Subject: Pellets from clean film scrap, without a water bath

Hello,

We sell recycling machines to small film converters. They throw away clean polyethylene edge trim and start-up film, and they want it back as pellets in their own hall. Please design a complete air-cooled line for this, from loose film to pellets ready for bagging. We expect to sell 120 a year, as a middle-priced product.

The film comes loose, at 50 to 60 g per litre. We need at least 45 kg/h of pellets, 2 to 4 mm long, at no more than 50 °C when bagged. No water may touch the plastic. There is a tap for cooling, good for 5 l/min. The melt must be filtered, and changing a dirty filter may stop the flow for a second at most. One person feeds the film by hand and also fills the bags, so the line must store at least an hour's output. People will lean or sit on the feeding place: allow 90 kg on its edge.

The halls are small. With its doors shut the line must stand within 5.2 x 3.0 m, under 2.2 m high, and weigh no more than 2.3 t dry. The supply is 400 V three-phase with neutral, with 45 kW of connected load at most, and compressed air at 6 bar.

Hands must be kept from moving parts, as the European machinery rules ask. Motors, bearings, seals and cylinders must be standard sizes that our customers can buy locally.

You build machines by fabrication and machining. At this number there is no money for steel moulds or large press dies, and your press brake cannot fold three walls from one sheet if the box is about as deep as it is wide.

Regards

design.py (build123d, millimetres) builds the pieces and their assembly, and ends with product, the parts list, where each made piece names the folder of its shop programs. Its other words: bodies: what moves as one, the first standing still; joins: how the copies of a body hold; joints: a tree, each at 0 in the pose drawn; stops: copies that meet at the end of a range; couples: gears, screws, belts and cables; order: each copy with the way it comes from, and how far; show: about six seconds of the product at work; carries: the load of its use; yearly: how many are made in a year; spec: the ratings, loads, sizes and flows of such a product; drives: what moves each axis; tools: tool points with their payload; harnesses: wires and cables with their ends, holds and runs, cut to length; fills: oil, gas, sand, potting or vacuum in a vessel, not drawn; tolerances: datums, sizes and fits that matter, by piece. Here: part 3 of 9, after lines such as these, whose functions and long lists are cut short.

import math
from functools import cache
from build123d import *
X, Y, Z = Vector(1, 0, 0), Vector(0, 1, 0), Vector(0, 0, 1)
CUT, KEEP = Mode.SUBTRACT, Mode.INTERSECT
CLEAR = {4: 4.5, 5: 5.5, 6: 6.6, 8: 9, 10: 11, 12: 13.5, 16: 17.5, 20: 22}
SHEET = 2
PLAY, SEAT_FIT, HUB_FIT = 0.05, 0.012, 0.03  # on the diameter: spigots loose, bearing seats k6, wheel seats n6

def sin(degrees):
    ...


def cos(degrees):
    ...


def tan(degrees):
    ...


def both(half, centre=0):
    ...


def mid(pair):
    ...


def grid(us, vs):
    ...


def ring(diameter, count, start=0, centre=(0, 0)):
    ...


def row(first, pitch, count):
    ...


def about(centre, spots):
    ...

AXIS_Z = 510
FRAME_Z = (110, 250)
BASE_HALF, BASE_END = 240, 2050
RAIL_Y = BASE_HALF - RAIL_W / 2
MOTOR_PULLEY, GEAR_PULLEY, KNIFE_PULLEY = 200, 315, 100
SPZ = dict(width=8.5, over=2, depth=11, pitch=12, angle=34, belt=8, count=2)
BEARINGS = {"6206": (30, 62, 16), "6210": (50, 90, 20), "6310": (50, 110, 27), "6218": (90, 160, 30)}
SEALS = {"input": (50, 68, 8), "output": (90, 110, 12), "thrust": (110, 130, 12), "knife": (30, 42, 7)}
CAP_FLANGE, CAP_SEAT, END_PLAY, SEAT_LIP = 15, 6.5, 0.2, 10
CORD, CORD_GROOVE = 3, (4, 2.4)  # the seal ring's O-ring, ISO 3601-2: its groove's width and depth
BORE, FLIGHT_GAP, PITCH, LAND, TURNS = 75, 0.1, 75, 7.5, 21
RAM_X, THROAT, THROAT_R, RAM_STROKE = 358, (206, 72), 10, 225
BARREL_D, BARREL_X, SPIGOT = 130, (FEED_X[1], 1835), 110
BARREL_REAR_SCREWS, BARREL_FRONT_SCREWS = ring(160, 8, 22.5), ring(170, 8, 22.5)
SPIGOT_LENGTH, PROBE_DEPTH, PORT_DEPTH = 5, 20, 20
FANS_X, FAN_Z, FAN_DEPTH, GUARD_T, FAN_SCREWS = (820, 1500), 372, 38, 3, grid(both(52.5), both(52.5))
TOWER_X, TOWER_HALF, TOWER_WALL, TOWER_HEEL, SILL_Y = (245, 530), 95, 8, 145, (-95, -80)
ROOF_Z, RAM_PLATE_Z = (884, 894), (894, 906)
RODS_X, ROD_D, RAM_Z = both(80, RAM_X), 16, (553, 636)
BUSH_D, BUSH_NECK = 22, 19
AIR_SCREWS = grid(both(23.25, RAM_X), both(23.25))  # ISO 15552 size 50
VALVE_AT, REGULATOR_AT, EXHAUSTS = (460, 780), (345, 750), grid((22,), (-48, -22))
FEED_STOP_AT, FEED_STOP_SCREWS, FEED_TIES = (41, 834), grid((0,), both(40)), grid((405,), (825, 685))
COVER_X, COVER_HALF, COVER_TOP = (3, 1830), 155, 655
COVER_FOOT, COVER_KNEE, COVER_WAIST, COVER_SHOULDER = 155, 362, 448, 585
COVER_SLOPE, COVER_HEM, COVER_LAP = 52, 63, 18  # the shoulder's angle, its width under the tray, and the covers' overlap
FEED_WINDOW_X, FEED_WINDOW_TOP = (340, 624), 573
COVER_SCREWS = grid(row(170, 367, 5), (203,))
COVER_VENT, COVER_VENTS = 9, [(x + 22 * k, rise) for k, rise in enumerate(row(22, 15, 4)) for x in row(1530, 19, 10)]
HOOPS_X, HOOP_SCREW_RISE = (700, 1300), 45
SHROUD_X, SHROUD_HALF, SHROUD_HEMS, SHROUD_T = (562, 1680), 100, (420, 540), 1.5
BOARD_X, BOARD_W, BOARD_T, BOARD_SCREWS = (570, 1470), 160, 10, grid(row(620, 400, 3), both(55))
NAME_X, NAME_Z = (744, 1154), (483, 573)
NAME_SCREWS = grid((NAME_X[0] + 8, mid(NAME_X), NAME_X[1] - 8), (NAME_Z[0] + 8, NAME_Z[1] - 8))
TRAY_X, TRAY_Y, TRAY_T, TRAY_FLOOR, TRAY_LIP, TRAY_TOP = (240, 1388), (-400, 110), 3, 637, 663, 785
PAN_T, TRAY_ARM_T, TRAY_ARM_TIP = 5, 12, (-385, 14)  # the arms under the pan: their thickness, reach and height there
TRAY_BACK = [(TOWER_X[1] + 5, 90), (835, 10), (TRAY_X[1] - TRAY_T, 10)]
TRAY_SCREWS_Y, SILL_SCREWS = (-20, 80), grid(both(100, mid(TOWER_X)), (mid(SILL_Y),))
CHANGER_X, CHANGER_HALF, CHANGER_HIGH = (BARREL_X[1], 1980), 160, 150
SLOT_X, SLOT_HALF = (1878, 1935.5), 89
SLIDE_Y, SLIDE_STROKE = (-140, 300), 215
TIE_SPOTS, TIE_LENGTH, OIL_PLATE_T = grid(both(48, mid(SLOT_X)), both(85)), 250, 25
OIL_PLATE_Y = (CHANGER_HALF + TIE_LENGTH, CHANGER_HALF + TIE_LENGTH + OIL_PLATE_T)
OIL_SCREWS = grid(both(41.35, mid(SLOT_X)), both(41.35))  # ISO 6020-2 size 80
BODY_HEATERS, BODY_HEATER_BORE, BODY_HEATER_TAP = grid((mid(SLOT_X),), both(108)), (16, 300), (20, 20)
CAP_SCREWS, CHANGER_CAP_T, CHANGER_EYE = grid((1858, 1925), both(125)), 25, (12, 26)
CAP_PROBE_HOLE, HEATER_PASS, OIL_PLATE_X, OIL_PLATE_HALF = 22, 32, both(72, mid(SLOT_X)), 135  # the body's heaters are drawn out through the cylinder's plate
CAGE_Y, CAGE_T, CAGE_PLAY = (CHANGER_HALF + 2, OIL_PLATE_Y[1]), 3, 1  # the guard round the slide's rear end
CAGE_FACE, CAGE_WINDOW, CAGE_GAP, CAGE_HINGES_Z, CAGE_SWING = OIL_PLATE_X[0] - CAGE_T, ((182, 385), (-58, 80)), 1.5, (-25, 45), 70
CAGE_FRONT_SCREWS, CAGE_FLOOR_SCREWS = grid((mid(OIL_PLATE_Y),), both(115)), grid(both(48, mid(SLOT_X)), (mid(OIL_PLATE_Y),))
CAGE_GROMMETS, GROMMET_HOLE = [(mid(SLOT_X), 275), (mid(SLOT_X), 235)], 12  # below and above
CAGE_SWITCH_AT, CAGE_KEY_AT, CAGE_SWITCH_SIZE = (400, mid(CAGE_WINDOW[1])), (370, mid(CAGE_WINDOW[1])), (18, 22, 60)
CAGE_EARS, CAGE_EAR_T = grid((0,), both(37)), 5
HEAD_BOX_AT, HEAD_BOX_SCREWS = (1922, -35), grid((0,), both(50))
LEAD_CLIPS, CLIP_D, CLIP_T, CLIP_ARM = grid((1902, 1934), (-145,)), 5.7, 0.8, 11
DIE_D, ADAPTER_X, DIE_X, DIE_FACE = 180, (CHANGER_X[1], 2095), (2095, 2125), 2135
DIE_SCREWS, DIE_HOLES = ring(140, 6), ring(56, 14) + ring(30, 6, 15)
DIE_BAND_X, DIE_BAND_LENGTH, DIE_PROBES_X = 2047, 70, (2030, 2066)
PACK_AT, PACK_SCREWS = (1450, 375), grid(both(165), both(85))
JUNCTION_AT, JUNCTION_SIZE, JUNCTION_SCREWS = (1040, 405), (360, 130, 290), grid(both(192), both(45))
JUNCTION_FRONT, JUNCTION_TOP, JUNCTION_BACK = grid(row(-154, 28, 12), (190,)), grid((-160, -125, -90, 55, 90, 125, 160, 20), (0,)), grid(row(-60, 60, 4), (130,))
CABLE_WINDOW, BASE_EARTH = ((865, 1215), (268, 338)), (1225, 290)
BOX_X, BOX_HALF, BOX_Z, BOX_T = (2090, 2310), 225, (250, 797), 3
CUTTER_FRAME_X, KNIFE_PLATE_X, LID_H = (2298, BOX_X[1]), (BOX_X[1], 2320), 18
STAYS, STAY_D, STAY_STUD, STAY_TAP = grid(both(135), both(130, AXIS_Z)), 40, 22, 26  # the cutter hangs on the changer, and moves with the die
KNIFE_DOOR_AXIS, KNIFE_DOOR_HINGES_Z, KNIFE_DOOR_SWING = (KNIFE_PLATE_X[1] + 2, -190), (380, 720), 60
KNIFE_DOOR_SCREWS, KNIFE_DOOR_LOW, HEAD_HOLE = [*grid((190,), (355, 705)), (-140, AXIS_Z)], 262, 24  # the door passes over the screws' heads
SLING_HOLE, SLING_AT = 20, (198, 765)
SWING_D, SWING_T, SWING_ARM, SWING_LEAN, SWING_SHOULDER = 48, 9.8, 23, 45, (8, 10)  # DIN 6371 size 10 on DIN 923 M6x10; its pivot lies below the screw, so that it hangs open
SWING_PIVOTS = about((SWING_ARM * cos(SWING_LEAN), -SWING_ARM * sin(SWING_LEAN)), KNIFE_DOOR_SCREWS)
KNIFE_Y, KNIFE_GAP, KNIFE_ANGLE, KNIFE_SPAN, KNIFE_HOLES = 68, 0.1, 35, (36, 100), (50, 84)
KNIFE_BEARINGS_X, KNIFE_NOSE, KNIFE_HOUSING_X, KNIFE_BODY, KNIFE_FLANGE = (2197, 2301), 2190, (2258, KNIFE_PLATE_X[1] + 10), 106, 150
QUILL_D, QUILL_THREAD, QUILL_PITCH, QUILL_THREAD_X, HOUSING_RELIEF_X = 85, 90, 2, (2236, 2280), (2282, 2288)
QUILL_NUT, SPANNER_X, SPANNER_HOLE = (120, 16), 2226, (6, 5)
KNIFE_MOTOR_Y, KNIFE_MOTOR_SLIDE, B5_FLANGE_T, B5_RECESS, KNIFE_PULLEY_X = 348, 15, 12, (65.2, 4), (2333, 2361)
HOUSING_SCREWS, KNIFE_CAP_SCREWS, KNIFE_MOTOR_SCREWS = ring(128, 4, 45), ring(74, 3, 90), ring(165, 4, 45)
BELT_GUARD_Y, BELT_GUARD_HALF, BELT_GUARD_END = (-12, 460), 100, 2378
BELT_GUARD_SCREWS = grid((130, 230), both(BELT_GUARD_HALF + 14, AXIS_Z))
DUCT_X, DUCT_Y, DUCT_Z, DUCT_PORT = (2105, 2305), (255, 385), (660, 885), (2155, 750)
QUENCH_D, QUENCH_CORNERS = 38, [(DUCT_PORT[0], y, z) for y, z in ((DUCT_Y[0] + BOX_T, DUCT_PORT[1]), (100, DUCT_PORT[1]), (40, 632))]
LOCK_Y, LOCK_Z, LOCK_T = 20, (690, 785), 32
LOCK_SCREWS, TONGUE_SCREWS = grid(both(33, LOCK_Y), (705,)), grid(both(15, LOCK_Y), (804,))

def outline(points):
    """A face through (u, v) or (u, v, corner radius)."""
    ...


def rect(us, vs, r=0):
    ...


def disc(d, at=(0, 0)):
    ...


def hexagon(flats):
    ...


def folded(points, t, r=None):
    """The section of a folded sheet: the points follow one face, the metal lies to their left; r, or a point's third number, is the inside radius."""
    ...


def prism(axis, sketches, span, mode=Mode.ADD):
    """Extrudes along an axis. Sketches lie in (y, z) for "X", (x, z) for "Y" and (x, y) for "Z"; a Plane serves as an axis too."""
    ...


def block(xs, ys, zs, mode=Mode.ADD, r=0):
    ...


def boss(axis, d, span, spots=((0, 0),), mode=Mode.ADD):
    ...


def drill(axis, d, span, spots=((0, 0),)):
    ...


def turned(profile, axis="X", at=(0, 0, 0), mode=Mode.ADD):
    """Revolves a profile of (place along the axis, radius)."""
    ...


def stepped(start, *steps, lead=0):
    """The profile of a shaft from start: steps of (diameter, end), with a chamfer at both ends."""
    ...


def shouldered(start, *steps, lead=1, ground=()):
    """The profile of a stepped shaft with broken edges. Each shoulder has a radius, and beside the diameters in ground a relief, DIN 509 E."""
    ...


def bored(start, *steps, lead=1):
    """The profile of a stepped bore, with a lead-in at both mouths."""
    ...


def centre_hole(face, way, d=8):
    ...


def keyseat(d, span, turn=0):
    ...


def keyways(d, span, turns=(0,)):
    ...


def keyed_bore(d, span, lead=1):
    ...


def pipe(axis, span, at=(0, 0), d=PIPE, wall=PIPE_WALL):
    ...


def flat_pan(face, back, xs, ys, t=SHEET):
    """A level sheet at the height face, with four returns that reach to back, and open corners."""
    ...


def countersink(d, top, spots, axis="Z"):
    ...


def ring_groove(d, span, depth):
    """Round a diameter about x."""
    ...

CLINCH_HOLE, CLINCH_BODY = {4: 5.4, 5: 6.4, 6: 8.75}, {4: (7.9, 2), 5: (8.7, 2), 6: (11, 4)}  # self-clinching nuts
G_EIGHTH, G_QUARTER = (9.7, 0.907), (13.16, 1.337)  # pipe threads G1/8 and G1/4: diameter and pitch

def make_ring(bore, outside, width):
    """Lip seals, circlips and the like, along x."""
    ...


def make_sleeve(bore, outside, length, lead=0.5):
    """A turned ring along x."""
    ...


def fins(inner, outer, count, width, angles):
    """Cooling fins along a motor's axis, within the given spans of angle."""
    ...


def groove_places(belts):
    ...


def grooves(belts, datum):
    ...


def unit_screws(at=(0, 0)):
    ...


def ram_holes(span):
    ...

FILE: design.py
def make_ram_cylinder_plate():
    with BuildPart() as part:
        block((TOWER_X[0] + 10, TOWER_X[1] - 15), both(42), RAM_PLATE_Z)
        ram_holes(RAM_PLATE_Z)
        drill("Z", BUSH_D, RAM_PLATE_Z, grid(RODS_X, (0,)))
    return part.part


def make_guide_bush():
    """Pressed into the cylinder's plate; its shoulder stands on the roof, and takes the knock of the rod's nut."""
    with BuildPart() as part:
        turned(stepped(ROOF_Z[0], (BUSH_NECK, ROOF_Z[1]), (BUSH_D + 0.04, RAM_PLATE_Z[1]), lead=0.5), "Z")
        turned(bored(ROOF_Z[0], (ROD_D + 0.1, RAM_PLATE_Z[1]), lead=0.5), "Z", mode=CUT)
    return part.part


ROD_Z, ROD_THREADS_Z = (RAM_Z[1] - 22, RAM_PLATE_Z[1] + 36), (RAM_Z[1] - 4, RAM_PLATE_Z[1] - 4)


def make_guide_rod():
    """M12 below, with a relief at the shoulder, and M16 above."""
    with BuildPart() as part:
        turned(stepped(ROD_Z[0], (12, ROD_THREADS_Z[0]), (9.4, RAM_Z[1]), (ROD_D, ROD_Z[1]), lead=1.3), "Z")
    return part.part


RAM_HALF, RAM_TOE, RAM_R = (THROAT[0] / 2 - 3, THROAT[1] / 2 - 3), RAM_Z[0] - 10, 8


def make_ram():
    with BuildPart() as part:
        block(both(RAM_HALF[0]), both(RAM_HALF[1]), (RAM_TOE, RAM_Z[1]), r=RAM_R)
        drill("X", 2 * (RAM_Z[0] - AXIS_Z), both(THROAT[0]), [(0, AXIS_Z)])
        drill("Z", 16, (RAM_Z[1] - 38, RAM_Z[1]))
        drill("Z", 12, (RAM_Z[1] - 30, RAM_Z[1]), [(x - RAM_X, 0) for x in RODS_X])
    return part.part


AIR_STROKE = 250  # from the catalogue; the guide rods' nuts stop the ram before the piston reaches the front cap
AIR_CAP, AIR_LENGTH = 28, 106 + AIR_STROKE


def make_air_cylinder():
    """ISO 15552, bore 50, from its front face."""
    ties = [(x - RAM_X, y) for x, y in AIR_SCREWS]
    with BuildPart() as part:
        for zs in ((0, AIR_CAP), (AIR_LENGTH - AIR_CAP, AIR_LENGTH)):
            block(both(32), both(32), zs, r=4)
        boss("Z", 58, (0, AIR_LENGTH))
        boss("Z", 14, (AIR_CAP, AIR_LENGTH - AIR_CAP), ties)
        boss("Z", 40, (-26, 0))
        block((10, 24), (32, 54), both(7, AIR_LENGTH - AIR_CAP / 2))  # throttle elbow
        drill("Z", 50, (AIR_CAP, AIR_LENGTH - AIR_CAP))
        drill("Z", 20.2, (-26, AIR_CAP))
        drill("Z", 8, (0, 16), ties)
    return part.part


def make_air_piston():
    shoulder = -37 - RAM_STROKE
    with BuildPart() as part:
        turned(stepped(shoulder - 32, (16, shoulder), (20, AIR_CAP + AIR_STROKE - RAM_STROKE), (49.8, AIR_LENGTH - AIR_CAP - RAM_STROKE)), "Z")
    return part.part


def make_air_valve():
    with BuildPart() as part:
        block(both(38), (0, 4), both(14))
        block(both(22), (0, 36), (-60, 35))
        block(both(12), (4, 32), (35, 80))
        drill("X", G_EIGHTH[0], (14, 22), EXHAUSTS)
        drill("Y", CLEAR[5], (0, 4), unit_screws())
    return part.part


def make_air_silencer():
    with BuildPart() as part:
        boss("Z", G_EIGHTH[0], (-6, 0))
        prism("Z", hexagon(13), (0, 4))
        turned([(4, 0), (4, 5.5), (20, 4, 1), (20, 0)], "Z")
    return part.part


STOP_BOX = (68, 46)


def make_stop_box():
    """The feeder's emergency stop, from its back toward +x."""
    half, depth = STOP_BOX[0] / 2, STOP_BOX[1]
    with BuildPart() as part:
        prism("X", rect(both(10), both(half + 12), 4), (0, 4))
        prism("X", rect(both(half), both(half), 6), (0, depth))
        prism("X", rect(both(half - 3), both(half - 3), 3), (3, depth - 3), CUT)
        drill("X", 22, (depth - 3, depth))
        drill("X", CLEAR[5], (0, 4), FEED_STOP_SCREWS)
    return part.part


def make_stop_button():
    face = STOP_BOX[1]
    with BuildPart() as part:
        block((8, face - 3), both(15), both(20))
        turned([*stepped(face - 3, (22, face), (29, face + 5), (20, face + 15))[:-1], (face + 15, 20), (face + 27, 20, 8), (face + 27, 0)])
    return part.part


def make_filter_regulator():
    with BuildPart() as part:
        block(both(38), (0, 4), both(14))
        block(both(22), (0, 50), both(22))
        turned(stepped(-105, (16, -90), (38, -22), (30, 65)), "Z", (0, 27, 0))
        boss("Y", 40, (50, 68))
        drill("Y", CLEAR[5], (0, 4), unit_screws())
    return part.part


# ---------------------------------------------------------------- barrel covers and tray

def shoulder(side, rise):
    """The point (y, z) that far up a cover's slanted shoulder."""
    return (side * (COVER_HALF - rise * cos(COVER_SLOPE)), COVER_SHOULDER + rise * sin(COVER_SLOPE))


def shoulder_plane(side):
    """Its sketches lie in (x, rise)."""
    foot, top = (Vector(0, *shoulder(side, rise)) for rise in (0, 1))
    return Plane(foot, x_dir=X, z_dir=X.cross(top - foot))


def shoulder_screws(side, xs=HOOPS_X):
    return [Plane((x, *shoulder(side, HOOP_SCREW_RISE)), x_dir=X, z_dir=(0, side * sin(COVER_SLOPE), cos(COVER_SLOPE))) for x in xs]


def cover_side(side):
    return [(side * (BASE_HALF + SHEET), COVER_FOOT), (side * (BASE_HALF + SHEET), COVER_KNEE), (side * COVER_HALF, COVER_WAIST), shoulder(side, 0)]


def cover_openings(side, wall_start):
    """The notch round the feed housing, and the screw holes."""
    _, knee, waist, _ = (Vector(0, *p) for p in cover_side(side))
    block((0, wall_start), both(BASE_HALF), (COVER_WAIST + 4, COVER_TOP), CUT)
    prism(Plane(knee, x_dir=X, z_dir=X.cross(waist - knee)), rect((0, 400), (91, 140)), both(12), CUT)
    drill("Y", CLEAR[6], both(4, side * BASE_HALF), COVER_SCREWS)
    drill(shoulder_plane(side), CLEAR[6], both(4), grid(HOOPS_X, (HOOP_SCREW_RISE,)))


FILLER_X, SHOULDER_W = (540, FEED_WINDOW_X[1] + 20), (COVER_TOP - COVER_SHOULDER) / sin(COVER_SLOPE)


def make_front_cover():
    """Beyond the tray it reaches over the barrel and laps the rear cover."""
    lap = [(y + (SHEET + 0.3) / sin(COVER_SLOPE), z) for y, z in (shoulder(1, COVER_HEM - COVER_LAP), shoulder(1, SHOULDER_W))]
    under_tray = (0, TRAY_X[1] + 3)
    with BuildPart() as part:
        prism("X", folded([*lap, shoulder(-1, SHOULDER_W), *cover_side(-1)[::-1]], SHEET), COVER_X)
        prism(shoulder_plane(-1), rect(under_tray, (COVER_HEM, BASE_HALF)), both(BASE_HALF), CUT)
        block(FEED_WINDOW_X, (-BASE_HALF, 0), (COVER_WAIST + 4, FEED_WINDOW_TOP), CUT)
        cover_openings(-1, FEED_WINDOW_X[0])
        drill(shoulder_plane(-1), COVER_VENT, both(4), COVER_VENTS)
        drill("Y", CLINCH_HOLE[4], (-BASE_HALF, 0), NAME_SCREWS)
    return part.part


def make_cover_filler():
    with BuildPart() as part:
        block(FILLER_X, (-COVER_HALF + SHEET, -COVER_HALF + 2 * SHEET), (COVER_WAIST + 2, COVER_SHOULDER - 3))
    return part.part


def make_rear_cover():
    """The fans draw through the lower slots; the warm air leaves by those in the shoulder."""
    with BuildPart() as part:
        prism("X", folded([*cover_side(1), shoulder(1, COVER_HEM)], SHEET), (COVER_X[0], CAGE_FACE - 16))  # it ends short of the changer door's hinges
        cover_openings(1, FILLER_X[0])
        prism("Y", [rect(*CABLE_WINDOW, 20), *(rect(both(60, x - 40), both(3, z), 3) for x in FANS_X for z in row(270, 16, 5))], (0, BASE_HALF + 4), CUT)
        prism(shoulder_plane(1), [rect(both(55, x), both(3, rise), 3) for x, rise in grid(row(805, 130, 4), row(18, 14, 3))], both(4), CUT)
    return part.part


HOOP_T, HOOP_W, HOOP_R, HOOP_TOE = 6, 50, 8, 225


def hoop_corners(out=0):
    """The hoop's line in (y, z), that far out from its inner face."""
    inset, foot, top = SHEET + HOOP_T - out, FRAME_Z[1] + out, TRAY_FLOOR - HOOP_T + out
    side, knee = COVER_HALF - inset, COVER_SHOULDER - inset * tan((90 - COVER_SLOPE) / 2)
    half = [(HOOP_TOE, foot), (side, foot), (side, knee), (side - (top - knee) / tan(COVER_SLOPE), top)]
    return [(-y, z) for y, z in half] + half[::-1]


def make_cover_hoop():
    with BuildPart() as part:
        prism("X", folded(hoop_corners(), HOOP_T, HOOP_R), both(HOOP_W / 2))
        drill("Z", CLEAR[6], (FRAME_Z[1], FRAME_Z[1] + HOOP_T), grid((0,), both(RAIL_Y)))
        for side in (-1, 1):
            drill(*shoulder_screws(side, [0]), 6, (-SHEET - HOOP_T, 0))
        drill("Z", 6, (TRAY_FLOOR - HOOP_T, TRAY_FLOOR), grid((0,), TRAY_SCREWS_Y))
    return part.part


SHROUD_TOP = TRAY_FLOOR - HOOP_T
BOARD_Z = (SHROUD_TOP - SHROUD_T - BOARD_T, SHROUD_TOP - SHROUD_T)


def make_barrel_shroud():
    """Leads the fans' air round the heaters and out at the rear, and keeps their heat off the tray and the front cover."""
    with BuildPart() as part:
        prism("X", folded([(SHROUD_HALF, SHROUD_HEMS[1]), (SHROUD_HALF, SHROUD_TOP), (-SHROUD_HALF, SHROUD_TOP), (-SHROUD_HALF, SHROUD_HEMS[0])], SHROUD_T), SHROUD_X)
        drill("Z", CLEAR[5], (BOARD_Z[1], SHROUD_TOP), BOARD_SCREWS)
        drill("Z", CLEAR[8], (BOARD_Z[1], SHROUD_TOP), grid(HOOPS_X, TRAY_SCREWS_Y))
    return part.part


def make_insulation_board():
    with BuildPart() as part:
        block(BOARD_X, both(BOARD_W / 2), BOARD_Z)
        drill("Z", CLEAR[6], BOARD_Z, BOARD_SCREWS)
    return part.part


def make_name_plate():
    span = (-COVER_HALF - 1, -COVER_HALF)
    with BuildPart() as part:
        prism("Y", rect(NAME_X, NAME_Z, 3), span)
        drill("Y", CLEAR[4], span, NAME_SCREWS)
    return part.part


def make_tray_pan():
    """A tongue reaches into the tower's mouth and lies on its sill."""
    (left, right), (front, back), (mouth, tip), gap = TOWER_X, TRAY_Y, SILL_Y, 2
    tongue = (left + TOWER_WALL + gap, right - TOWER_WALL - gap)
    notch = [(TRAY_X[0], mouth - gap), (tongue[0], mouth - gap), (tongue[0], tip), (tongue[1], tip), (tongue[1], mouth - gap), (right + gap, mouth - gap), (right + gap, back), (TRAY_X[0], back)]
    with BuildPart() as part:
        prism("X", folded([(front, TRAY_LIP), (front, TRAY_FLOOR), (back, TRAY_FLOOR)], PAN_T), (TRAY_X[0] + TRAY_T, TRAY_X[1] - TRAY_T))
        prism("Z", outline(notch), (TRAY_FLOOR, TRAY_LIP), CUT)
        drill("Z", CLEAR[6], (TRAY_FLOOR, TRAY_LIP), grid(HOOPS_X, TRAY_SCREWS_Y) + SILL_SCREWS)
    return part.part


def make_tray_end():
    back = TRAY_BACK[-1][1] + TRAY_T
    with BuildPart() as part:
        prism("X", outline([(TRAY_Y[0], TRAY_TOP, 12), (TRAY_Y[0], TRAY_FLOOR, 2 * PAN_T), (back, TRAY_FLOOR), (back, TRAY_TOP)]), (0, TRAY_T))
    return part.part


def make_tray_back():
    with BuildPart() as part:
        prism("Z", folded(TRAY_BACK, TRAY_T), (TRAY_FLOOR + PAN_T, TRAY_TOP))
    return part.part


# ---------------------------------------------------------------- screen changer and die

def make_changer_body():
    start, end = CHANGER_X
    with BuildPart() as part:
        block(CHANGER_X, both(CHANGER_HALF), both(CHANGER_HIGH))
        prism("Y", rect(SLOT_X, both(SLOT_HALF), 4), both(CHANGER_HALF), CUT)
        drill("X", SPIGOT, (start, SLOT_X[0]))
        turned([(start, 0), (start, SPIGOT / 2 + SLEEVE_LEAD), (start + SLEEVE_LEAD, SPIGOT / 2), (start + SLEEVE_LEAD, 0)], mode=CUT)
        drill("X", BORE, (SLOT_X[1], end))
        drill("X", SPIGOT, (end - SPIGOT_LENGTH - END_PLAY, end))
        drill("X", 16, (start, start + 28), BARREL_FRONT_SCREWS)
        drill("X", 16, (end - 30, end), DIE_SCREWS)
        drill("Y", 16, (CHANGER_HALF - 32, CHANGER_HALF), TIE_SPOTS)
        drill("Z", 8, (CHANGER_HIGH - 24, CHANGER_HIGH), CAP_SCREWS)
        drill("Z", CHANGER_EYE[0], (CHANGER_HIGH - CHANGER_EYE[1], CHANGER_HIGH), [(mid(CHANGER_X), 0)])  # for an eye bolt
        drill("Z", 8, (CHANGER_HIGH - 24, CHANGER_HIGH), HEAD_PROBES)
        for d, depth in (BODY_HEATER_BORE, BODY_HEATER_TAP):
            drill("Y", d, (CHANGER_HALF - depth, CHANGER_HALF), BODY_HEATERS)
        drill("X", 16, (end - STAY_TAP, end), about((0, -AXIS_Z), STAYS))
    return part.part


HEAD_PROBES, CARTRIDGES_Z, CARTRIDGE_LOCK_Y = grid((1858,), (42, 88)), both(70), SLIDE_Y[0] + 12
CARTRIDGE_BORE, CARTRIDGE_D = (12, 400), 11.96  # they lie along both pockets, and only make good what the slide's ends lose
ROD_TAP, ROD_THREAD, ROD_ENGAGED = (27, 28), 36, 22
POCKET, POCKET_DEPTH, BREAKER_PIN, SCREEN_GROOVE = 96, 34, 43, (3, 6)
SLIDE_X, SLIDE_HALF, SLIDE_EDGE, POCKETS = (PLAY, SLOT_X[1] - SLOT_X[0] - PLAY), SLOT_HALF - 0.1, 4, grid((0, SLIDE_STROKE), (0,))
BREAKER_HOLES = [(0, 0), *ring(22, 6), *ring(44, 12), *ring(66, 18)]


SLEEVE_SPRING_X = (BARREL_X[1] + SPIGOT_LENGTH, BARREL_X[1] + SPIGOT_LENGTH + 2)
SLEEVE_X, SLEEVE_D, SLEEVE_CORD_X, SLEEVE_LEAD = (SLEEVE_SPRING_X[1], SLOT_X[0] + SLIDE_X[0]), SPIGOT - 0.2, 1852, 1.5
BACK_UP_X = (SLEEVE_CORD_X + CORD_GROOVE[0] / 2, SLEEVE_CORD_X + CORD_GROOVE[0] / 2 + 1.4)  # on the side away from the melt, ISO 3601-2

def make_sealing_sleeve():
    """A piston: the melt gets behind it, on 5080 mm2 against 2820 in the pocket, and so drives it against the slide. It keeps 0.07 of play when hot."""
    with BuildPart() as part:
        turned(stepped(SLEEVE_X[0], (SLEEVE_D, SLEEVE_X[1]), lead=0.5))
        turned(bored(SLEEVE_X[0], (BORE, SLEEVE_X[1]), lead=0.5), mode=CUT)
        ring_groove(SPIGOT, (SLEEVE_CORD_X - CORD_GROOVE[0] / 2, BACK_UP_X[1]), CORD_GROOVE[1])
    return part.part


def make_back_up_ring():  # it keeps the hot O-ring out of the gap
    return make_ring(SPIGOT - 2 * CORD_GROOVE[1], SPIGOT, BACK_UP_X[1] - BACK_UP_X[0])


def make_sleeve_spring():
    """Keeps the sleeve on the slide while there is no pressure: 3.45 high when free, 2 as fitted."""
    (start, end), t, inner, outer = SLEEVE_SPRING_X, 1.25, 39, SLEEVE_D / 2
    with BuildPart() as part:
        turned([(start, inner), (end - t, outer), (end, outer), (start + t, inner)])
    return part.part


def make_slide_plate():
    """From the working pocket's axis on the inlet face."""
    middle = mid(SLIDE_X)
    with BuildPart() as part:
        block(SLIDE_X, SLIDE_Y, both(SLIDE_HALF))
        chamfer(part.edges().filter_by(Axis.Y), SLIDE_EDGE)
        drill("X", POCKET, (0, POCKET_DEPTH), POCKETS)
        drill("X", POCKET + 3, SCREEN_GROOVE, POCKETS)
        drill("X", BORE, SLIDE_X, POCKETS)
        drill("X", 4, (0, POCKET_DEPTH + 8), [(y, BREAKER_PIN) for y, _ in POCKETS])
        drill("Y", ROD_TAP[0], (SLIDE_Y[1] - ROD_TAP[1], SLIDE_Y[1]), [(middle, 0)])
        drill("Y", CARTRIDGE_BORE[0], (SLIDE_Y[0], SLIDE_Y[0] + CARTRIDGE_BORE[1]), grid((middle,), CARTRIDGES_Z))
        for zs in ((-SLOT_HALF, CARTRIDGES_Z[0]), (CARTRIDGES_Z[1], SLOT_HALF)):
            drill("Z", 4, zs, [(middle, CARTRIDGE_LOCK_Y)])
    return part.part


def make_breaker_plate():
    with BuildPart() as part:
        turned(stepped(8, (POCKET - 0.1, POCKET_DEPTH), lead=0.5))
        drill("X", 7, (0, POCKET_DEPTH), BREAKER_HOLES)
        drill("X", 4.5, (POCKET_DEPTH - 6, POCKET_DEPTH), [(0, BREAKER_PIN)])
    return part.part


def make_screen_ring():
    """A slit spring ring that keeps the screens in their pocket."""
    with BuildPart() as part:
        add(make_ring(POCKET - 6, POCKET + 2, 3))
        block((0, 3), both(10), (0, POCKET), CUT)
    return part.part


def screen_slots(d, pitch, width):
    """Slots along the first axis of a sketch, within that diameter."""
    count = int(d / 2 / pitch - 0.5)
    return [rect(both(math.sqrt((d / 2) ** 2 - (abs(v) + width / 2) ** 2)), both(width / 2, v)) for v in row(-count * pitch, pitch, 2 * count + 1)]


def make_screen_pack():  # its weave is drawn coarse
    warp = screen_slots(BORE + 5, 5, 3)
    with BuildPart() as part:
        boss("X", POCKET - 0.5, (0, 2))
        prism("X", warp, (0, 1), CUT)
        prism("X", [slot.rotate(Axis.Z, 90) for slot in warp], (1, 2), CUT)
    return part.part


def make_cartridge_heater():
    with BuildPart() as part:
        turned(stepped(-CARTRIDGE_BORE[1], (CARTRIDGE_D, 0), (9, 10)), "Z")
    return part.part


BODY_HEATER_HIGH = 24


def make_body_heater():
    with BuildPart() as part:
        turned(stepped(2 - BODY_HEATER_BORE[1], (BODY_HEATER_BORE[0] - 0.04, 6 - BODY_HEATER_TAP[1]), (BODY_HEATER_TAP[0], 0), (14, BODY_HEATER_HIGH)), "Z")
        prism("Z", hexagon(24), (0, 10))
    return part.part


def make_changer_cap():
    with BuildPart() as part:
        block((CHANGER_X[0] - 2, CHANGER_X[1] - 5), both(CHANGER_HALF), (0, CHANGER_CAP_T), r=3)
        drill("Z", CLEAR[8], (0, CHANGER_CAP_T), CAP_SCREWS)
        drill("Z", 14, (CHANGER_CAP_T - 9, CHANGER_CAP_T), CAP_SCREWS)
        drill("Z", CAP_PROBE_HOLE, (0, CHANGER_CAP_T), HEAD_PROBES)
        drill("Z", 5, (CHANGER_CAP_T - 14, CHANGER_CAP_T), [(HEAD_BOX_AT[0] + x, HEAD_BOX_AT[1] + y) for x, y in HEAD_BOX_SCREWS])
        drill("Z", 4, (CHANGER_CAP_T - 12, CHANGER_CAP_T), [(x - CLIP_ARM, y) for x, y in LEAD_CLIPS])
    return part.part


def make_lead_clip():
    """A P-clip round y."""
    with BuildPart() as part:
        boss("Y", CLIP_D + 2 * CLIP_T, both(5), [(0, CLIP_D / 2 + CLIP_T)])
        block((-CLIP_ARM - 5, 0), both(5), (0, 2 * CLIP_T))
        drill("Y", CLIP_D, both(5), [(0, CLIP_D / 2 + CLIP_T)])
        drill("Z", CLEAR[4], (0, 3), [(-CLIP_ARM, 0)])
    return part.part


HEAD_GLANDS = {"front": [(x - HEAD_BOX_AT[0], 15) for x, _ in LEAD_CLIPS], "back": grid((-38, -18, 25), (22,)), "end": [(0, 25)]}


def make_head_terminal_box():
    """Closed all round: each lead passes a gland, those of the slide in a recess."""
    with BuildPart() as part:
        block(both(15), both(58), (0, 2))
        block(both(52), both(40), (0, 45), r=3)
        block(both(50), (-32, 38), (2, 43), CUT)
        prism("Y", rect((-28, 32), (6, 24), 6), (-40, -34), CUT)
        boss("Y", 12, (-44, -34), HEAD_GLANDS["front"])
        boss("Y", 16, (40, 52), HEAD_GLANDS["back"])
        boss("X", 12, (52, 62), HEAD_GLANDS["end"])
        drill("Z", CLEAR[5], (0, 2), HEAD_BOX_SCREWS)
    return part.part


def make_tie_tube():
    with BuildPart() as part:
        pipe("Y", (0, TIE_LENGTH), d=30, wall=6)
    return part.part


def make_oil_cylinder_plate():
    with BuildPart() as part:
        prism("Y", rect(OIL_PLATE_X, both(OIL_PLATE_HALF), 5), OIL_PLATE_Y)
        drill("Y", 50, OIL_PLATE_Y, [(mid(SLOT_X), 0)])
        drill("Y", CLEAR[16], OIL_PLATE_Y, TIE_SPOTS + OIL_SCREWS)
        drill("Y", HEATER_PASS, OIL_PLATE_Y, BODY_HEATERS)
        drill("X", 6, (OIL_PLATE_X[0], OIL_PLATE_X[0] + 15), CAGE_FRONT_SCREWS)
        drill("Z", 6, (-OIL_PLATE_HALF, 15 - OIL_PLATE_HALF), CAGE_FLOOR_SCREWS)
    return part.part


CAGE_Z = (-OIL_PLATE_HALF, OIL_PLATE_HALF + CAGE_PLAY)


def make_changer_guard():
    """With its front it makes a closed sleeve from the changer's body to the cylinder's plate."""
    (front, back), (low, high) = (OIL_PLATE_X[0], OIL_PLATE_X[1] + CAGE_PLAY), CAGE_Z
    with BuildPart() as part:
        prism("Y", folded([(front, high), (back, high), (back, low), (front, low)], SHEET), CAGE_Y)
        drill("Z", CLEAR[6], (low - SHEET, low), CAGE_FLOOR_SCREWS)
        for spot, level in zip(CAGE_GROMMETS, CAGE_Z):
            drill("Z", GROMMET_HOLE, both(SHEET, level), [spot])
    return part.part


def make_changer_guard_front():
    span = (CAGE_FACE, OIL_PLATE_X[0])
    with BuildPart() as part:
        prism("X", rect(CAGE_Y, (CAGE_Z[0] - SHEET, CAGE_Z[1] + SHEET), 2), span)
        prism("X", rect(*CAGE_WINDOW, 4), span, CUT)
        drill("X", CLEAR[6], span, CAGE_FRONT_SCREWS)
        drill("X", 4, span, about(CAGE_SWITCH_AT, CAGE_EARS))
    return part.part


def make_changer_door():  # the rear screen is changed through it
    span = (CAGE_FACE, OIL_PLATE_X[0])
    with BuildPart() as part:
        prism("X", rect(*((start + CAGE_GAP, end - CAGE_GAP) for start, end in CAGE_WINDOW), 3), span)
        drill("X", 4, span, about(CAGE_KEY_AT, CAGE_EARS))
    return part.part


def make_door_switch(actuator):
    """On the guard's face, standing out to -x. The actuator's nose closes on the switch, whose magnet holds it, and is the door's handle."""
    deep, wide, high = CAGE_SWITCH_SIZE
    with BuildPart() as part:
        prism("X", rect(both(wide / 2), both(high / 2 + 14), 4), (-CAGE_EAR_T, 0))
        block((-deep, 0), both(wide / 2), both(high / 2))
        if actuator:
            prism("X", rect((-wide / 2, CAGE_SWITCH_AT[0] - CAGE_KEY_AT[0] + wide / 2), both(high / 2), 3), (-deep - 8, -deep))
        drill("X", CLEAR[4], (-CAGE_EAR_T, 0), CAGE_EARS)
    return part.part


def make_lead_grommet():
    with BuildPart() as part:
        turned(stepped(-2, (GROMMET_HOLE + 4, 0), (GROMMET_HOLE, SHEET), (GROMMET_HOLE + 4, SHEET + 2)), "Z")
        drill("Z", CLIP_D, (-2, SHEET + 2))
    return part.part


OIL_BORE, OIL_HALF, OIL_HEAD, OIL_PISTON, OIL_CAP, OIL_TAP = 80, 57.5, 55, 50, 45, 30
ROD_END = SLIDE_Y[1] - ROD_ENGAGED - OIL_PLATE_Y[1]
OIL_ROOM = (OIL_HEAD, OIL_HEAD + OIL_PISTON + SLIDE_STROKE)


def make_oil_cylinder():  # ISO 6020-2, from its front face
    ties = [(x - mid(SLOT_X), z) for x, z in OIL_SCREWS]
    with BuildPart() as part:
        for ys in ((0, OIL_HEAD), (OIL_ROOM[1], OIL_ROOM[1] + OIL_CAP)):
            prism("Y", rect(both(OIL_HALF), both(OIL_HALF), 4), ys)
        boss("Y", OIL_BORE + 15, OIL_ROOM)
        boss("Y", 16, OIL_ROOM, ties)
        drill("Y", OIL_BORE, OIL_ROOM)
        drill("Y", 36.2, (0, OIL_HEAD))
        drill("Y", 16, (0, OIL_TAP), ties)
    return part.part


def make_oil_piston():
    with BuildPart() as part:
        turned(stepped(ROD_END, (ROD_TAP[0], ROD_END + ROD_THREAD), (36, OIL_ROOM[1] - OIL_PISTON), (OIL_BORE - 0.2, OIL_ROOM[1])), "Y")
    return part.part


def make_power_pack():
    with BuildPart() as part:
        block(both(180), both(100), (0, 5))
        block(both(148), both(95), (5, 195), r=15)
        turned([(195, 0), (195, 85), (210, 85), (210, 65), (235, 80), (440, 80, 20), (440, 0)], "Z", (-55, 0, 0))
        block((-90, -20), (70, 120), (300, 380))
        block((55, 130), both(40), (195, 270))
        block((68, 116), both(90), (270, 320))
        boss("Z", 44, (320, 342), [(92, 50)])  # gauge
        turned(stepped(195, (28, 210), (44, 228), lead=2), "Z", (112, -66, 0))  # filler and breather
        prism("Y", rect(both(12, -10), (70, 170), 8), (95, 103))  # level glass
        turned([(48, 0), (48, 20), (75, 20), (75, 85, 60), (425, 85, 60), (425, 22), (450, 22), (450, 0)], "Z", (110, 195, 0))  # accumulator
        block((80, 140), (90, 125), (140, 180))
        boss("Y", 20, (90, 195), [(110, 60)])
        drill("Z", CLEAR[8], (0, 5), PACK_SCREWS)
    return part.part


GLAND_HIGH = 20


def make_junction_box():
    x, y, high = JUNCTION_SIZE[0] / 2, JUNCTION_SIZE[1] / 2, JUNCTION_SIZE[2]
    with BuildPart() as part:
        block(both(x + 22), both(y), (0, 3))
        block(both(x), both(y), (0, high), r=6)
        block(both(x - 1.5), both(y - 1.5), (3, high - 1.5), CUT, 4.5)
        boss("Y", 20, (-y - GLAND_HIGH, -y), JUNCTION_FRONT)
        boss("Y", 32, (y, y + GLAND_HIGH), JUNCTION_BACK)
        boss("Z", 20, (high, high + GLAND_HIGH), JUNCTION_TOP)
        drill("Z", CLEAR[6], (0, 3), JUNCTION_SCREWS)
    return part.part


def make_die_adapter():
    (start, end), spigot = ADAPTER_X, SPIGOT - PLAY
    first, last = start - SPIGOT_LENGTH, end + SPIGOT_LENGTH
    with BuildPart() as part:
        turned(shouldered(first, (spigot, start), (DIE_D, end), (spigot, last)))
        turned([(first, 0), (first, BORE / 2), (start + 35, 22), (end - 35, 22), (last, DIE_ROOM / 2), (last, 0)], mode=CUT)
        drill("X", CLEAR[16], ADAPTER_X, DIE_SCREWS)
        drill("Z", 8, (-DIE_D / 2, PROBE_DEPTH - DIE_D / 2), grid(DIE_PROBES_X, (0,)))
    return part.part


DIE_SEAT, DIE_ROOM, DIE_FLOOR, SPREADER_D = DIE_X[1] - 17, 68, DIE_X[1] - 2, 22


def make_die_plate():
    start, end = DIE_X
    with BuildPart() as part:
        turned(shouldered(start, (DIE_D, end), (90, DIE_FACE)))
        turned([*bored(start, (SPIGOT, start + SPIGOT_LENGTH + 0.1), (DIE_ROOM, DIE_FLOOR))[:-3], (DIE_FLOOR, DIE_ROOM / 2, 2), (DIE_FLOOR, 0)], mode=CUT)
        drill("X", 10, (DIE_FLOOR, DIE_FACE))
        drill("X", 3, (DIE_FLOOR, DIE_FACE), DIE_HOLES)
        drill("X", CLEAR[16], DIE_X, DIE_SCREWS)
        drill("X", 26, (DIE_SEAT, end), DIE_SCREWS)
    return part.part


SPREADER_THREAD_X = (DIE_FLOOR + 3, DIE_FACE - 0.5)


def make_spreader():  # it parts the melt toward the die's holes
    r, (relief, end) = SPREADER_D / 2, SPREADER_THREAD_X
    with BuildPart() as part:
        turned([(DIE_FLOOR - 38, 0), (DIE_FLOOR - 38, 1), (DIE_FLOOR - 10, r), (DIE_FLOOR, r), (DIE_FLOOR, 3.8), (relief, 3.8), (relief, 5), (end - 1.2, 5), (end, 3.8), (end, 0)])
        drill("Z", 4, both(r), [(DIE_FLOOR - 5, 0)])
    return part.part


# ---------------------------------------------------------------- cutter

def make_cutter_box():
    with BuildPart() as part:
        prism("Z", folded([(CUTTER_FRAME_X[0], BOX_HALF), (BOX_X[0], BOX_HALF), (BOX_X[0], -BOX_HALF), (CUTTER_FRAME_X[0], -BOX_HALF)], BOX_T), BOX_Z)
        drill("X", DIE_D + 1.5, both(4, BOX_X[0]), [(0, AXIS_Z)])  # close, so that no pellet gets out
        drill("X", STAY_D + 1, both(4, BOX_X[0]), STAYS)
        drill("Y", QUENCH_D + 0.1, both(4, BOX_HALF), [DUCT_PORT])
    return part.part


STAY_X, STAY_RELIEF, TOMMY_HOLE = (CHANGER_X[1], CUTTER_FRAME_X[0]), (13, 5), (10, 2050)


def make_cutter_stay():
    """Stainless: it leads little heat from the changer, and its warm end grows about as much as adapter and die do. The four are faced to one length."""
    (start, end), (relief, width) = STAY_X, STAY_RELIEF
    with BuildPart() as part:
        turned(stepped(start - STAY_STUD, (16, start - width), (relief, start), (STAY_D, end), lead=1.5))
        drill("X", 12, (end - STAY_TAP, end))
        drill("Z", TOMMY_HOLE[0], both(STAY_D), [(TOMMY_HOLE[1], 0)])
    return part.part


def cutter_frame_outline(span):
    (low, high), rear, (sill, head) = BOX_Z, BOX_HALF + 5, both(108, AXIS_Z)
    bulge = [(BOX_HALF, AXIS_Z - 160), (rear, AXIS_Z - 150), (rear, AXIS_Z + 150), (BOX_HALF, AXIS_Z + 160)]
    prism("X", outline([(-BOX_HALF, low), (BOX_HALF, low), *bulge, (BOX_HALF, high), (-BOX_HALF, high)]), span)
    prism("X", outline([(-100, sill, 20), (218, sill, 95), (218, head, 95), (-100, head, 20)]), span, CUT)


def make_cutter_frame():
    """The cutter box's end wall, faced after welding. The knives swing out through its window, and the die comes out the same way."""
    with BuildPart() as part:
        cutter_frame_outline(CUTTER_FRAME_X)
        drill("X", CLEAR[12], CUTTER_FRAME_X, STAYS)
        countersink(12, CUTTER_FRAME_X[1], STAYS, "X")
        drill("X", 10, CUTTER_FRAME_X, KNIFE_DOOR_SCREWS)
    return part.part


def motor_slot(r):
    return rect(both(r + KNIFE_MOTOR_SLIDE, KNIFE_MOTOR_Y), both(r, AXIS_Z), r)


def knife_plate_outline(span):
    front, rear, low, arm, top = KNIFE_DOOR_AXIS[1] + 12, BELT_GUARD_Y[1] + 10, KNIFE_DOOR_LOW, AXIS_Z + 130, BOX_Z[1] - 7
    prism("X", outline([(front, low), (rear, low, 15), (rear, arm, 15), (BOX_HALF, arm, 15), (BOX_HALF, top, 15), (front, top)]), span)
    drill("X", KNIFE_BODY + 0.6, span, [(KNIFE_Y, AXIS_Z)])
    prism("X", motor_slot(15), span, CUT)
    prism("X", [rect(both(5.5 + KNIFE_MOTOR_SLIDE, y), both(5.5, z), 5.5) for y, z in about((KNIFE_MOTOR_Y, AXIS_Z), KNIFE_MOTOR_SCREWS)], span, CUT)
    drill("X", HEAD_HOLE, span, KNIFE_DOOR_SCREWS)
    drill("X", SLING_HOLE, span, [SLING_AT])


def make_knife_plate():
    """The cutter's door, with spindle and motor. Three screws and swing washers draw it onto the frame's face, so that the knives come back to their gap."""
    with BuildPart() as part:
        knife_plate_outline(KNIFE_PLATE_X)
        prism("X", motor_slot(B5_RECESS[0]), (KNIFE_PLATE_X[0], KNIFE_PLATE_X[0] + B5_RECESS[1]), CUT)
        drill("X", 8, KNIFE_PLATE_X, about((KNIFE_Y, AXIS_Z), HOUSING_SCREWS))
        drill("X", 6, KNIFE_PLATE_X, BELT_GUARD_SCREWS + SWING_PIVOTS)
        drill("X", 4, KNIFE_PLATE_X, LOCK_SCREWS)
    return part.part


def make_barrel_hinge_half(moving):
    """Along z: the pin's half is welded to the frame's face, the eye's half to the door's edge. Its heel meets the frame before the door can reach the tower.
    To pull the screw, the open door is slung by its hole and lifted off the pins; the screw then passes through the first tower, whose door and back come off."""
    span, heel = (0, 50) if moving else (-50, 0), 16
    with BuildPart() as part:
        boss("Z", 20, span)
        if moving:
            block((-9, -2), (0, 12), span)
            block(((heel * sin(KNIFE_DOOR_SWING) - 12) / cos(KNIFE_DOOR_SWING), 9), (-heel, 0), span)
            drill("Z", 12.1, span)
        else:
            block((-12, 0), both(4), span)
            turned([(0, 0), (0, 6), (41, 6), (45, 4), (45, 0)], "Z")
    return part.part


def make_swing_washer():
    """About its pivot, with the screw on +x; the slot opens toward -y."""
    slot = 10.5
    with BuildPart() as part:
        boss("Z", SWING_D, (0, SWING_T), [(SWING_ARM, 0)])
        boss("Z", 2 * SWING_SHOULDER[0], (0, SWING_T))
        drill("Z", SWING_SHOULDER[0] + 0.2, (0, SWING_T))
        drill("Z", slot, (0, SWING_T), [(SWING_ARM, 0)])
        prism("Z", (disc(2 * SWING_ARM + slot) - disc(2 * SWING_ARM - slot) - rect(both(SWING_D), (0, SWING_D))).face(), (0, SWING_T), CUT)
    return part.part


def make_shoulder_screw():
    d, length = SWING_SHOULDER
    with BuildPart() as part:
        boss("Z", 6, (-9, 0))
        boss("Z", d, (0, length))
        boss("Z", 13, (length, length + 3.1))
        block(both(0.8), both(7), (length + 1.5, length + 3.1), CUT)
    return part.part


def make_knife_housing():
    """Guides the quill in its bore, and is the nut that feeds it."""
    (start, end), seat = KNIFE_HOUSING_X, KNIFE_PLATE_X[1]
    with BuildPart() as part:
        turned(shouldered(start, (KNIFE_BODY, seat), (KNIFE_FLANGE, end), ground=[KNIFE_BODY]))
        turned(bored(start, (QUILL_THREAD, HOUSING_RELIEF_X[0]), (QUILL_THREAD + 1, HOUSING_RELIEF_X[1]), (QUILL_D, end), lead=0.5), mode=CUT)
        drill("X", CLEAR[8], (seat, end), HOUSING_SCREWS)
        for y, z in HOUSING_SCREWS:
            turned([(end, 0), (end, 9), (end - 9, 0)], "X", (0, y, z), CUT)
    return part.part


def make_knife_quill():
    """Carries the knife shaft. A pin spanner turns it, 0.1 in 18 degrees, to its gap at the hot die; 10 K more then change that by less than 0.02. The slotted nut locks it."""
    seat, end = KNIFE_PLATE_X[1], KNIFE_HOUSING_X[1]
    with BuildPart() as part:
        turned(shouldered(KNIFE_NOSE, (QUILL_D, QUILL_THREAD_X[0]), (QUILL_THREAD, QUILL_THREAD_X[1]), (QUILL_D - PLAY, end)))
        turned(bored(KNIFE_NOSE, (BEARINGS["6206"][1], seat), (52, seat + 3), (31, end), lead=0.5), mode=CUT)
        drill("X", 5, (KNIFE_NOSE, KNIFE_NOSE + 14), KNIFE_CAP_SCREWS)
        for way in (Y, Z, -Y, -Z):
            drill(Plane((SPANNER_X, 0, 0), z_dir=way), SPANNER_HOLE[0], (QUILL_D / 2 - SPANNER_HOLE[1], QUILL_D / 2))
    return part.part


def make_quill_nut():  # DIN 981
    outside, width = QUILL_NUT
    with BuildPart() as part:
        turned([(-width, QUILL_THREAD / 2), (-width, outside / 2), (-3.5, outside / 2), (0, outside / 2 - 6), (0, QUILL_THREAD / 2)])
        prism("X", [rect((outside / 2 - 4, outside), both(5)).rotate(Axis.Z, turn) for turn in row(0, 90, 4)], (-width, 0), CUT)
    return part.part


def make_knife_cap():
    """The wave washer holds the front bearing against its spigot, so the shaft has no end play; its lip seal keeps the fines out."""
    start, spigot = KNIFE_NOSE - 8, BEARINGS["6206"][1] - PLAY
    with BuildPart() as part:
        turned(shouldered(start, (QUILL_D, KNIFE_NOSE), (spigot, KNIFE_BEARINGS_X[0]), lead=0.5, ground=[spigot]))
        turned(bored(start, (32, KNIFE_SEAL_X), (SEALS["knife"][1], KNIFE_SEAL_X + SEALS["knife"][2]), (52, KNIFE_BEARINGS_X[0]), lead=0.5), mode=CUT)
        drill("X", CLEAR[5], (start, KNIFE_NOSE), KNIFE_CAP_SCREWS)
    return part.part


def make_wave_washer():  # it is pressed 0.3 further than drawn
    t, start, end = 0.6, KNIFE_BEARINGS_X[1] + BEARINGS["6206"][2] - 0.15, KNIFE_PLATE_X[1] + 0.15
    section = lambda turn: Rot(turn, 0, 0) * rect(both(t / 2, mid((start, end)) + (end - start - t) / 2 * cos(3 * turn)), (26.5, 30.5))
    with BuildPart() as part:
        for turn in row(0, 60, 6):
            loft([section(turn + 10 * k) for k in range(7)])
    return part.part


def make_knife_spacer():
    """Drives the rear bearing home along the quill; it is 0.4 short, so that the wave washer then loads the balls."""
    return make_sleeve(54, BEARINGS["6206"][1] - 0.1, KNIFE_BEARINGS_X[1] - KNIFE_BEARINGS_X[0] - BEARINGS["6206"][2] - 0.4)


HUB_X, KNIFE_KEY, KNIFE_END, KNIFE_SEAL_X = (DIE_FACE + 7, DIE_FACE + 37), 20, 24, KNIFE_NOSE - 5
KNIFE_KEYS_X = (mid(HUB_X) - KNIFE_KEY / 2, mid(KNIFE_PULLEY_X) - KNIFE_KEY / 2)


def make_knife_shaft():
    bore, _, width = BEARINGS["6206"]
    seat, end = bore + SEAT_FIT, KNIFE_END - 0.02
    with BuildPart() as part:
        turned(shouldered(HUB_X[0], (end, HUB_X[1]), (seat, KNIFE_BEARINGS_X[0] + width), (37, KNIFE_BEARINGS_X[1]), (seat, KNIFE_PULLEY_X[0]), (end, KNIFE_PULLEY_X[1]), ground=[seat, end]))
        for x in KNIFE_KEYS_X:
            keyseat(KNIFE_END, (x, x + KNIFE_KEY))
        centre_hole(HUB_X[0], 1, 5)
        centre_hole(KNIFE_PULLEY_X[1], -1, 5)
    return part.part


# A knife's frame: x outward along its edge, y from the edge to its back, z away from the die.
KNIFE_SEAT = Plane((DIE_FACE + KNIFE_GAP, 0, 0), x_dir=-Y, z_dir=(cos(KNIFE_ANGLE), 0, sin(KNIFE_ANGLE))).location
KNIFE_SEATS = [Rot(turn, 0, 0) * KNIFE_SEAT for turn in (0, 180)]
KNIFE_T, KNIFE_W, KNIFE_BEVEL, KNIFE_SCREW_Y = 3, 31, 7, 23
KNIFE_PIN, KNIFE_PIN_DEPTH = (4, 10), 9  # each knife's back lies on two dowels; the knives are ground as a pair from their backs
KNIFE_PINS = grid((42, 89), (KNIFE_W + KNIFE_PIN[0] / 2,))
HUB_D, ARM_Z, ARM_END, HUB_SEAT_FROM = 62, (-30, -2), KNIFE_SPAN[1] - 5, KNIFE_SPAN[0] - 2


def hub_outline():
    """A boss with two arms, across the axis."""
    arm = rect((-ARM_END, 0), ARM_Z, 3)
    plan = (disc(HUB_D) + arm + arm.rotate(Axis.Z, 180)).face()
    return plan.fillet_2d(10, [corner for corner in plan.vertices() if abs(math.hypot(corner.X, corner.Y) - HUB_D / 2) < 0.01 and abs(corner.Y) > 1])


def make_knife_hub():
    with BuildPart() as part:
        prism("X", hub_outline(), HUB_X)
        for seat in KNIFE_SEATS:
            prism(Plane(seat), rect((HUB_SEAT_FROM, KNIFE_SPAN[1]), (0, 2 * KNIFE_W)), (-30, KNIFE_T), CUT)
            drill(Plane(seat), 5, (KNIFE_T, KNIFE_T + 12), grid(KNIFE_HOLES, (KNIFE_SCREW_Y,)))
            drill(Plane(seat), KNIFE_PIN[0], (KNIFE_T, KNIFE_T + KNIFE_PIN_DEPTH), KNIFE_PINS)
        drill("X", KNIFE_END, HUB_X)
        keyways(KNIFE_END, HUB_X)
        drill("Z", 8, (0, HUB_D), [(mid(HUB_X), 0)])
    return part.part


def make_knife():
    with BuildPart() as part:
        prism("X", outline([(0, 0), (KNIFE_W, 0), (KNIFE_W, KNIFE_T), (KNIFE_BEVEL, KNIFE_T)]), KNIFE_SPAN)
        drill("Z", CLEAR[5], (0, KNIFE_T), grid(KNIFE_HOLES, (KNIFE_SCREW_Y,)))
    return part.part


PULLEY_TAP_FROM = 31


def make_knife_pulley():  # 2 grooves SPZ
    half = (KNIFE_PULLEY_X[1] - KNIFE_PULLEY_X[0]) / 2
    with BuildPart() as part:
        turned(stepped(-half, (KNIFE_PULLEY + 2 * SPZ["over"], half), lead=0.5))
        grooves(SPZ, KNIFE_PULLEY)
        keyed_bore(KNIFE_END, both(half), 0.5)
        drill("Z", 6.6, (PULLEY_TAP_FROM, KNIFE_PULLEY), [(groove_places(SPZ)[0], 0)])
        drill("Z", 6, (0, KNIFE_PULLEY), [(groove_places(SPZ)[0], 0)])
    return part.part


def make_knife_motor():  # IEC 90 B5, from its flange face
    with BuildPart() as part:
        turned([(3.5, 0), (3.5, 65), (0, 65), (0, 100), (-B5_FLANGE_T, 100), (-B5_FLANGE_T, 62), (-52, 62), (-60, 76), (-190, 76), (-190, 88), (-260, 88, 20), (-260, 0)])
        prism("X", fins(70, 87, 24, 3, [(0, 360)]), (-188, -62))
        block((-170, -80), (70, 140), both(45))
        drill("X", 12, (-B5_FLANGE_T, 0), KNIFE_MOTOR_SCREWS)
        drill("X", 24.4, (-61, 4))
    return part.part


def make_knife_motor_shaft():
    key = KNIFE_KEYS_X[1] - KNIFE_PLATE_X[0]
    with BuildPart() as part:
        turned(stepped(-60, (24, 50), lead=0.5))
        keyseat(24, (key, key + KNIFE_KEY))
    return part.part


def make_knife_belt_guard():
    seat, face = KNIFE_PLATE_X[1], BELT_GUARD_END
    low, high = both(BELT_GUARD_HALF, AXIS_Z)
    with BuildPart() as part:
        prism("Y", folded([(seat + SHEET, low - 24), (seat + SHEET, low), (face, low), (face, high), (seat + SHEET, high), (seat + SHEET, high + 24)], SHEET), (BELT_GUARD_Y[0] + 4, BELT_GUARD_Y[1] - 4))
        prism("Z", folded([(seat + 1, BELT_GUARD_Y[0]), (face, BELT_GUARD_Y[0]), (face, BELT_GUARD_Y[1]), (seat + 1, BELT_GUARD_Y[1])], SHEET), (low + 4, high - 4))
        drill("X", CLEAR[6], (seat, seat + SHEET), BELT_GUARD_SCREWS)
    return part.part


LID_TOP, SIGHT_AT, SIGHT_D, SIGHT_SCREWS = BOX_Z[1] + LID_H, (mid(BOX_X), 0), (150, 200), ring(178, 4, 45)


def make_cutter_lid():
    with BuildPart() as part:
        flat_pan(LID_TOP, BOX_Z[1], BOX_X, both(BOX_HALF))
        drill("Z", SIGHT_D[0], both(4, LID_TOP), [SIGHT_AT])
        drill("Z", CLINCH_HOLE[4], both(4, LID_TOP), about(SIGHT_AT, SIGHT_SCREWS))
        drill("X", CLINCH_HOLE[4], both(4, BOX_X[1]), TONGUE_SCREWS)
    return part.part


def make_sight_disc(is_ring):
    """The pane in the lid, or the ring that holds it."""
    with BuildPart() as part:
        boss("Z", SIGHT_D[1], (0, 3))
        drill("Z", CLEAR[4], (0, 3), SIGHT_SCREWS)
        if is_ring:
            drill("Z", SIGHT_D[0], (0, 3))
    return part.part


LOCK_X, LOCK_HALF, TONGUE_T = (KNIFE_PLATE_X[1], KNIFE_PLATE_X[1] + LOCK_T), 42, 3
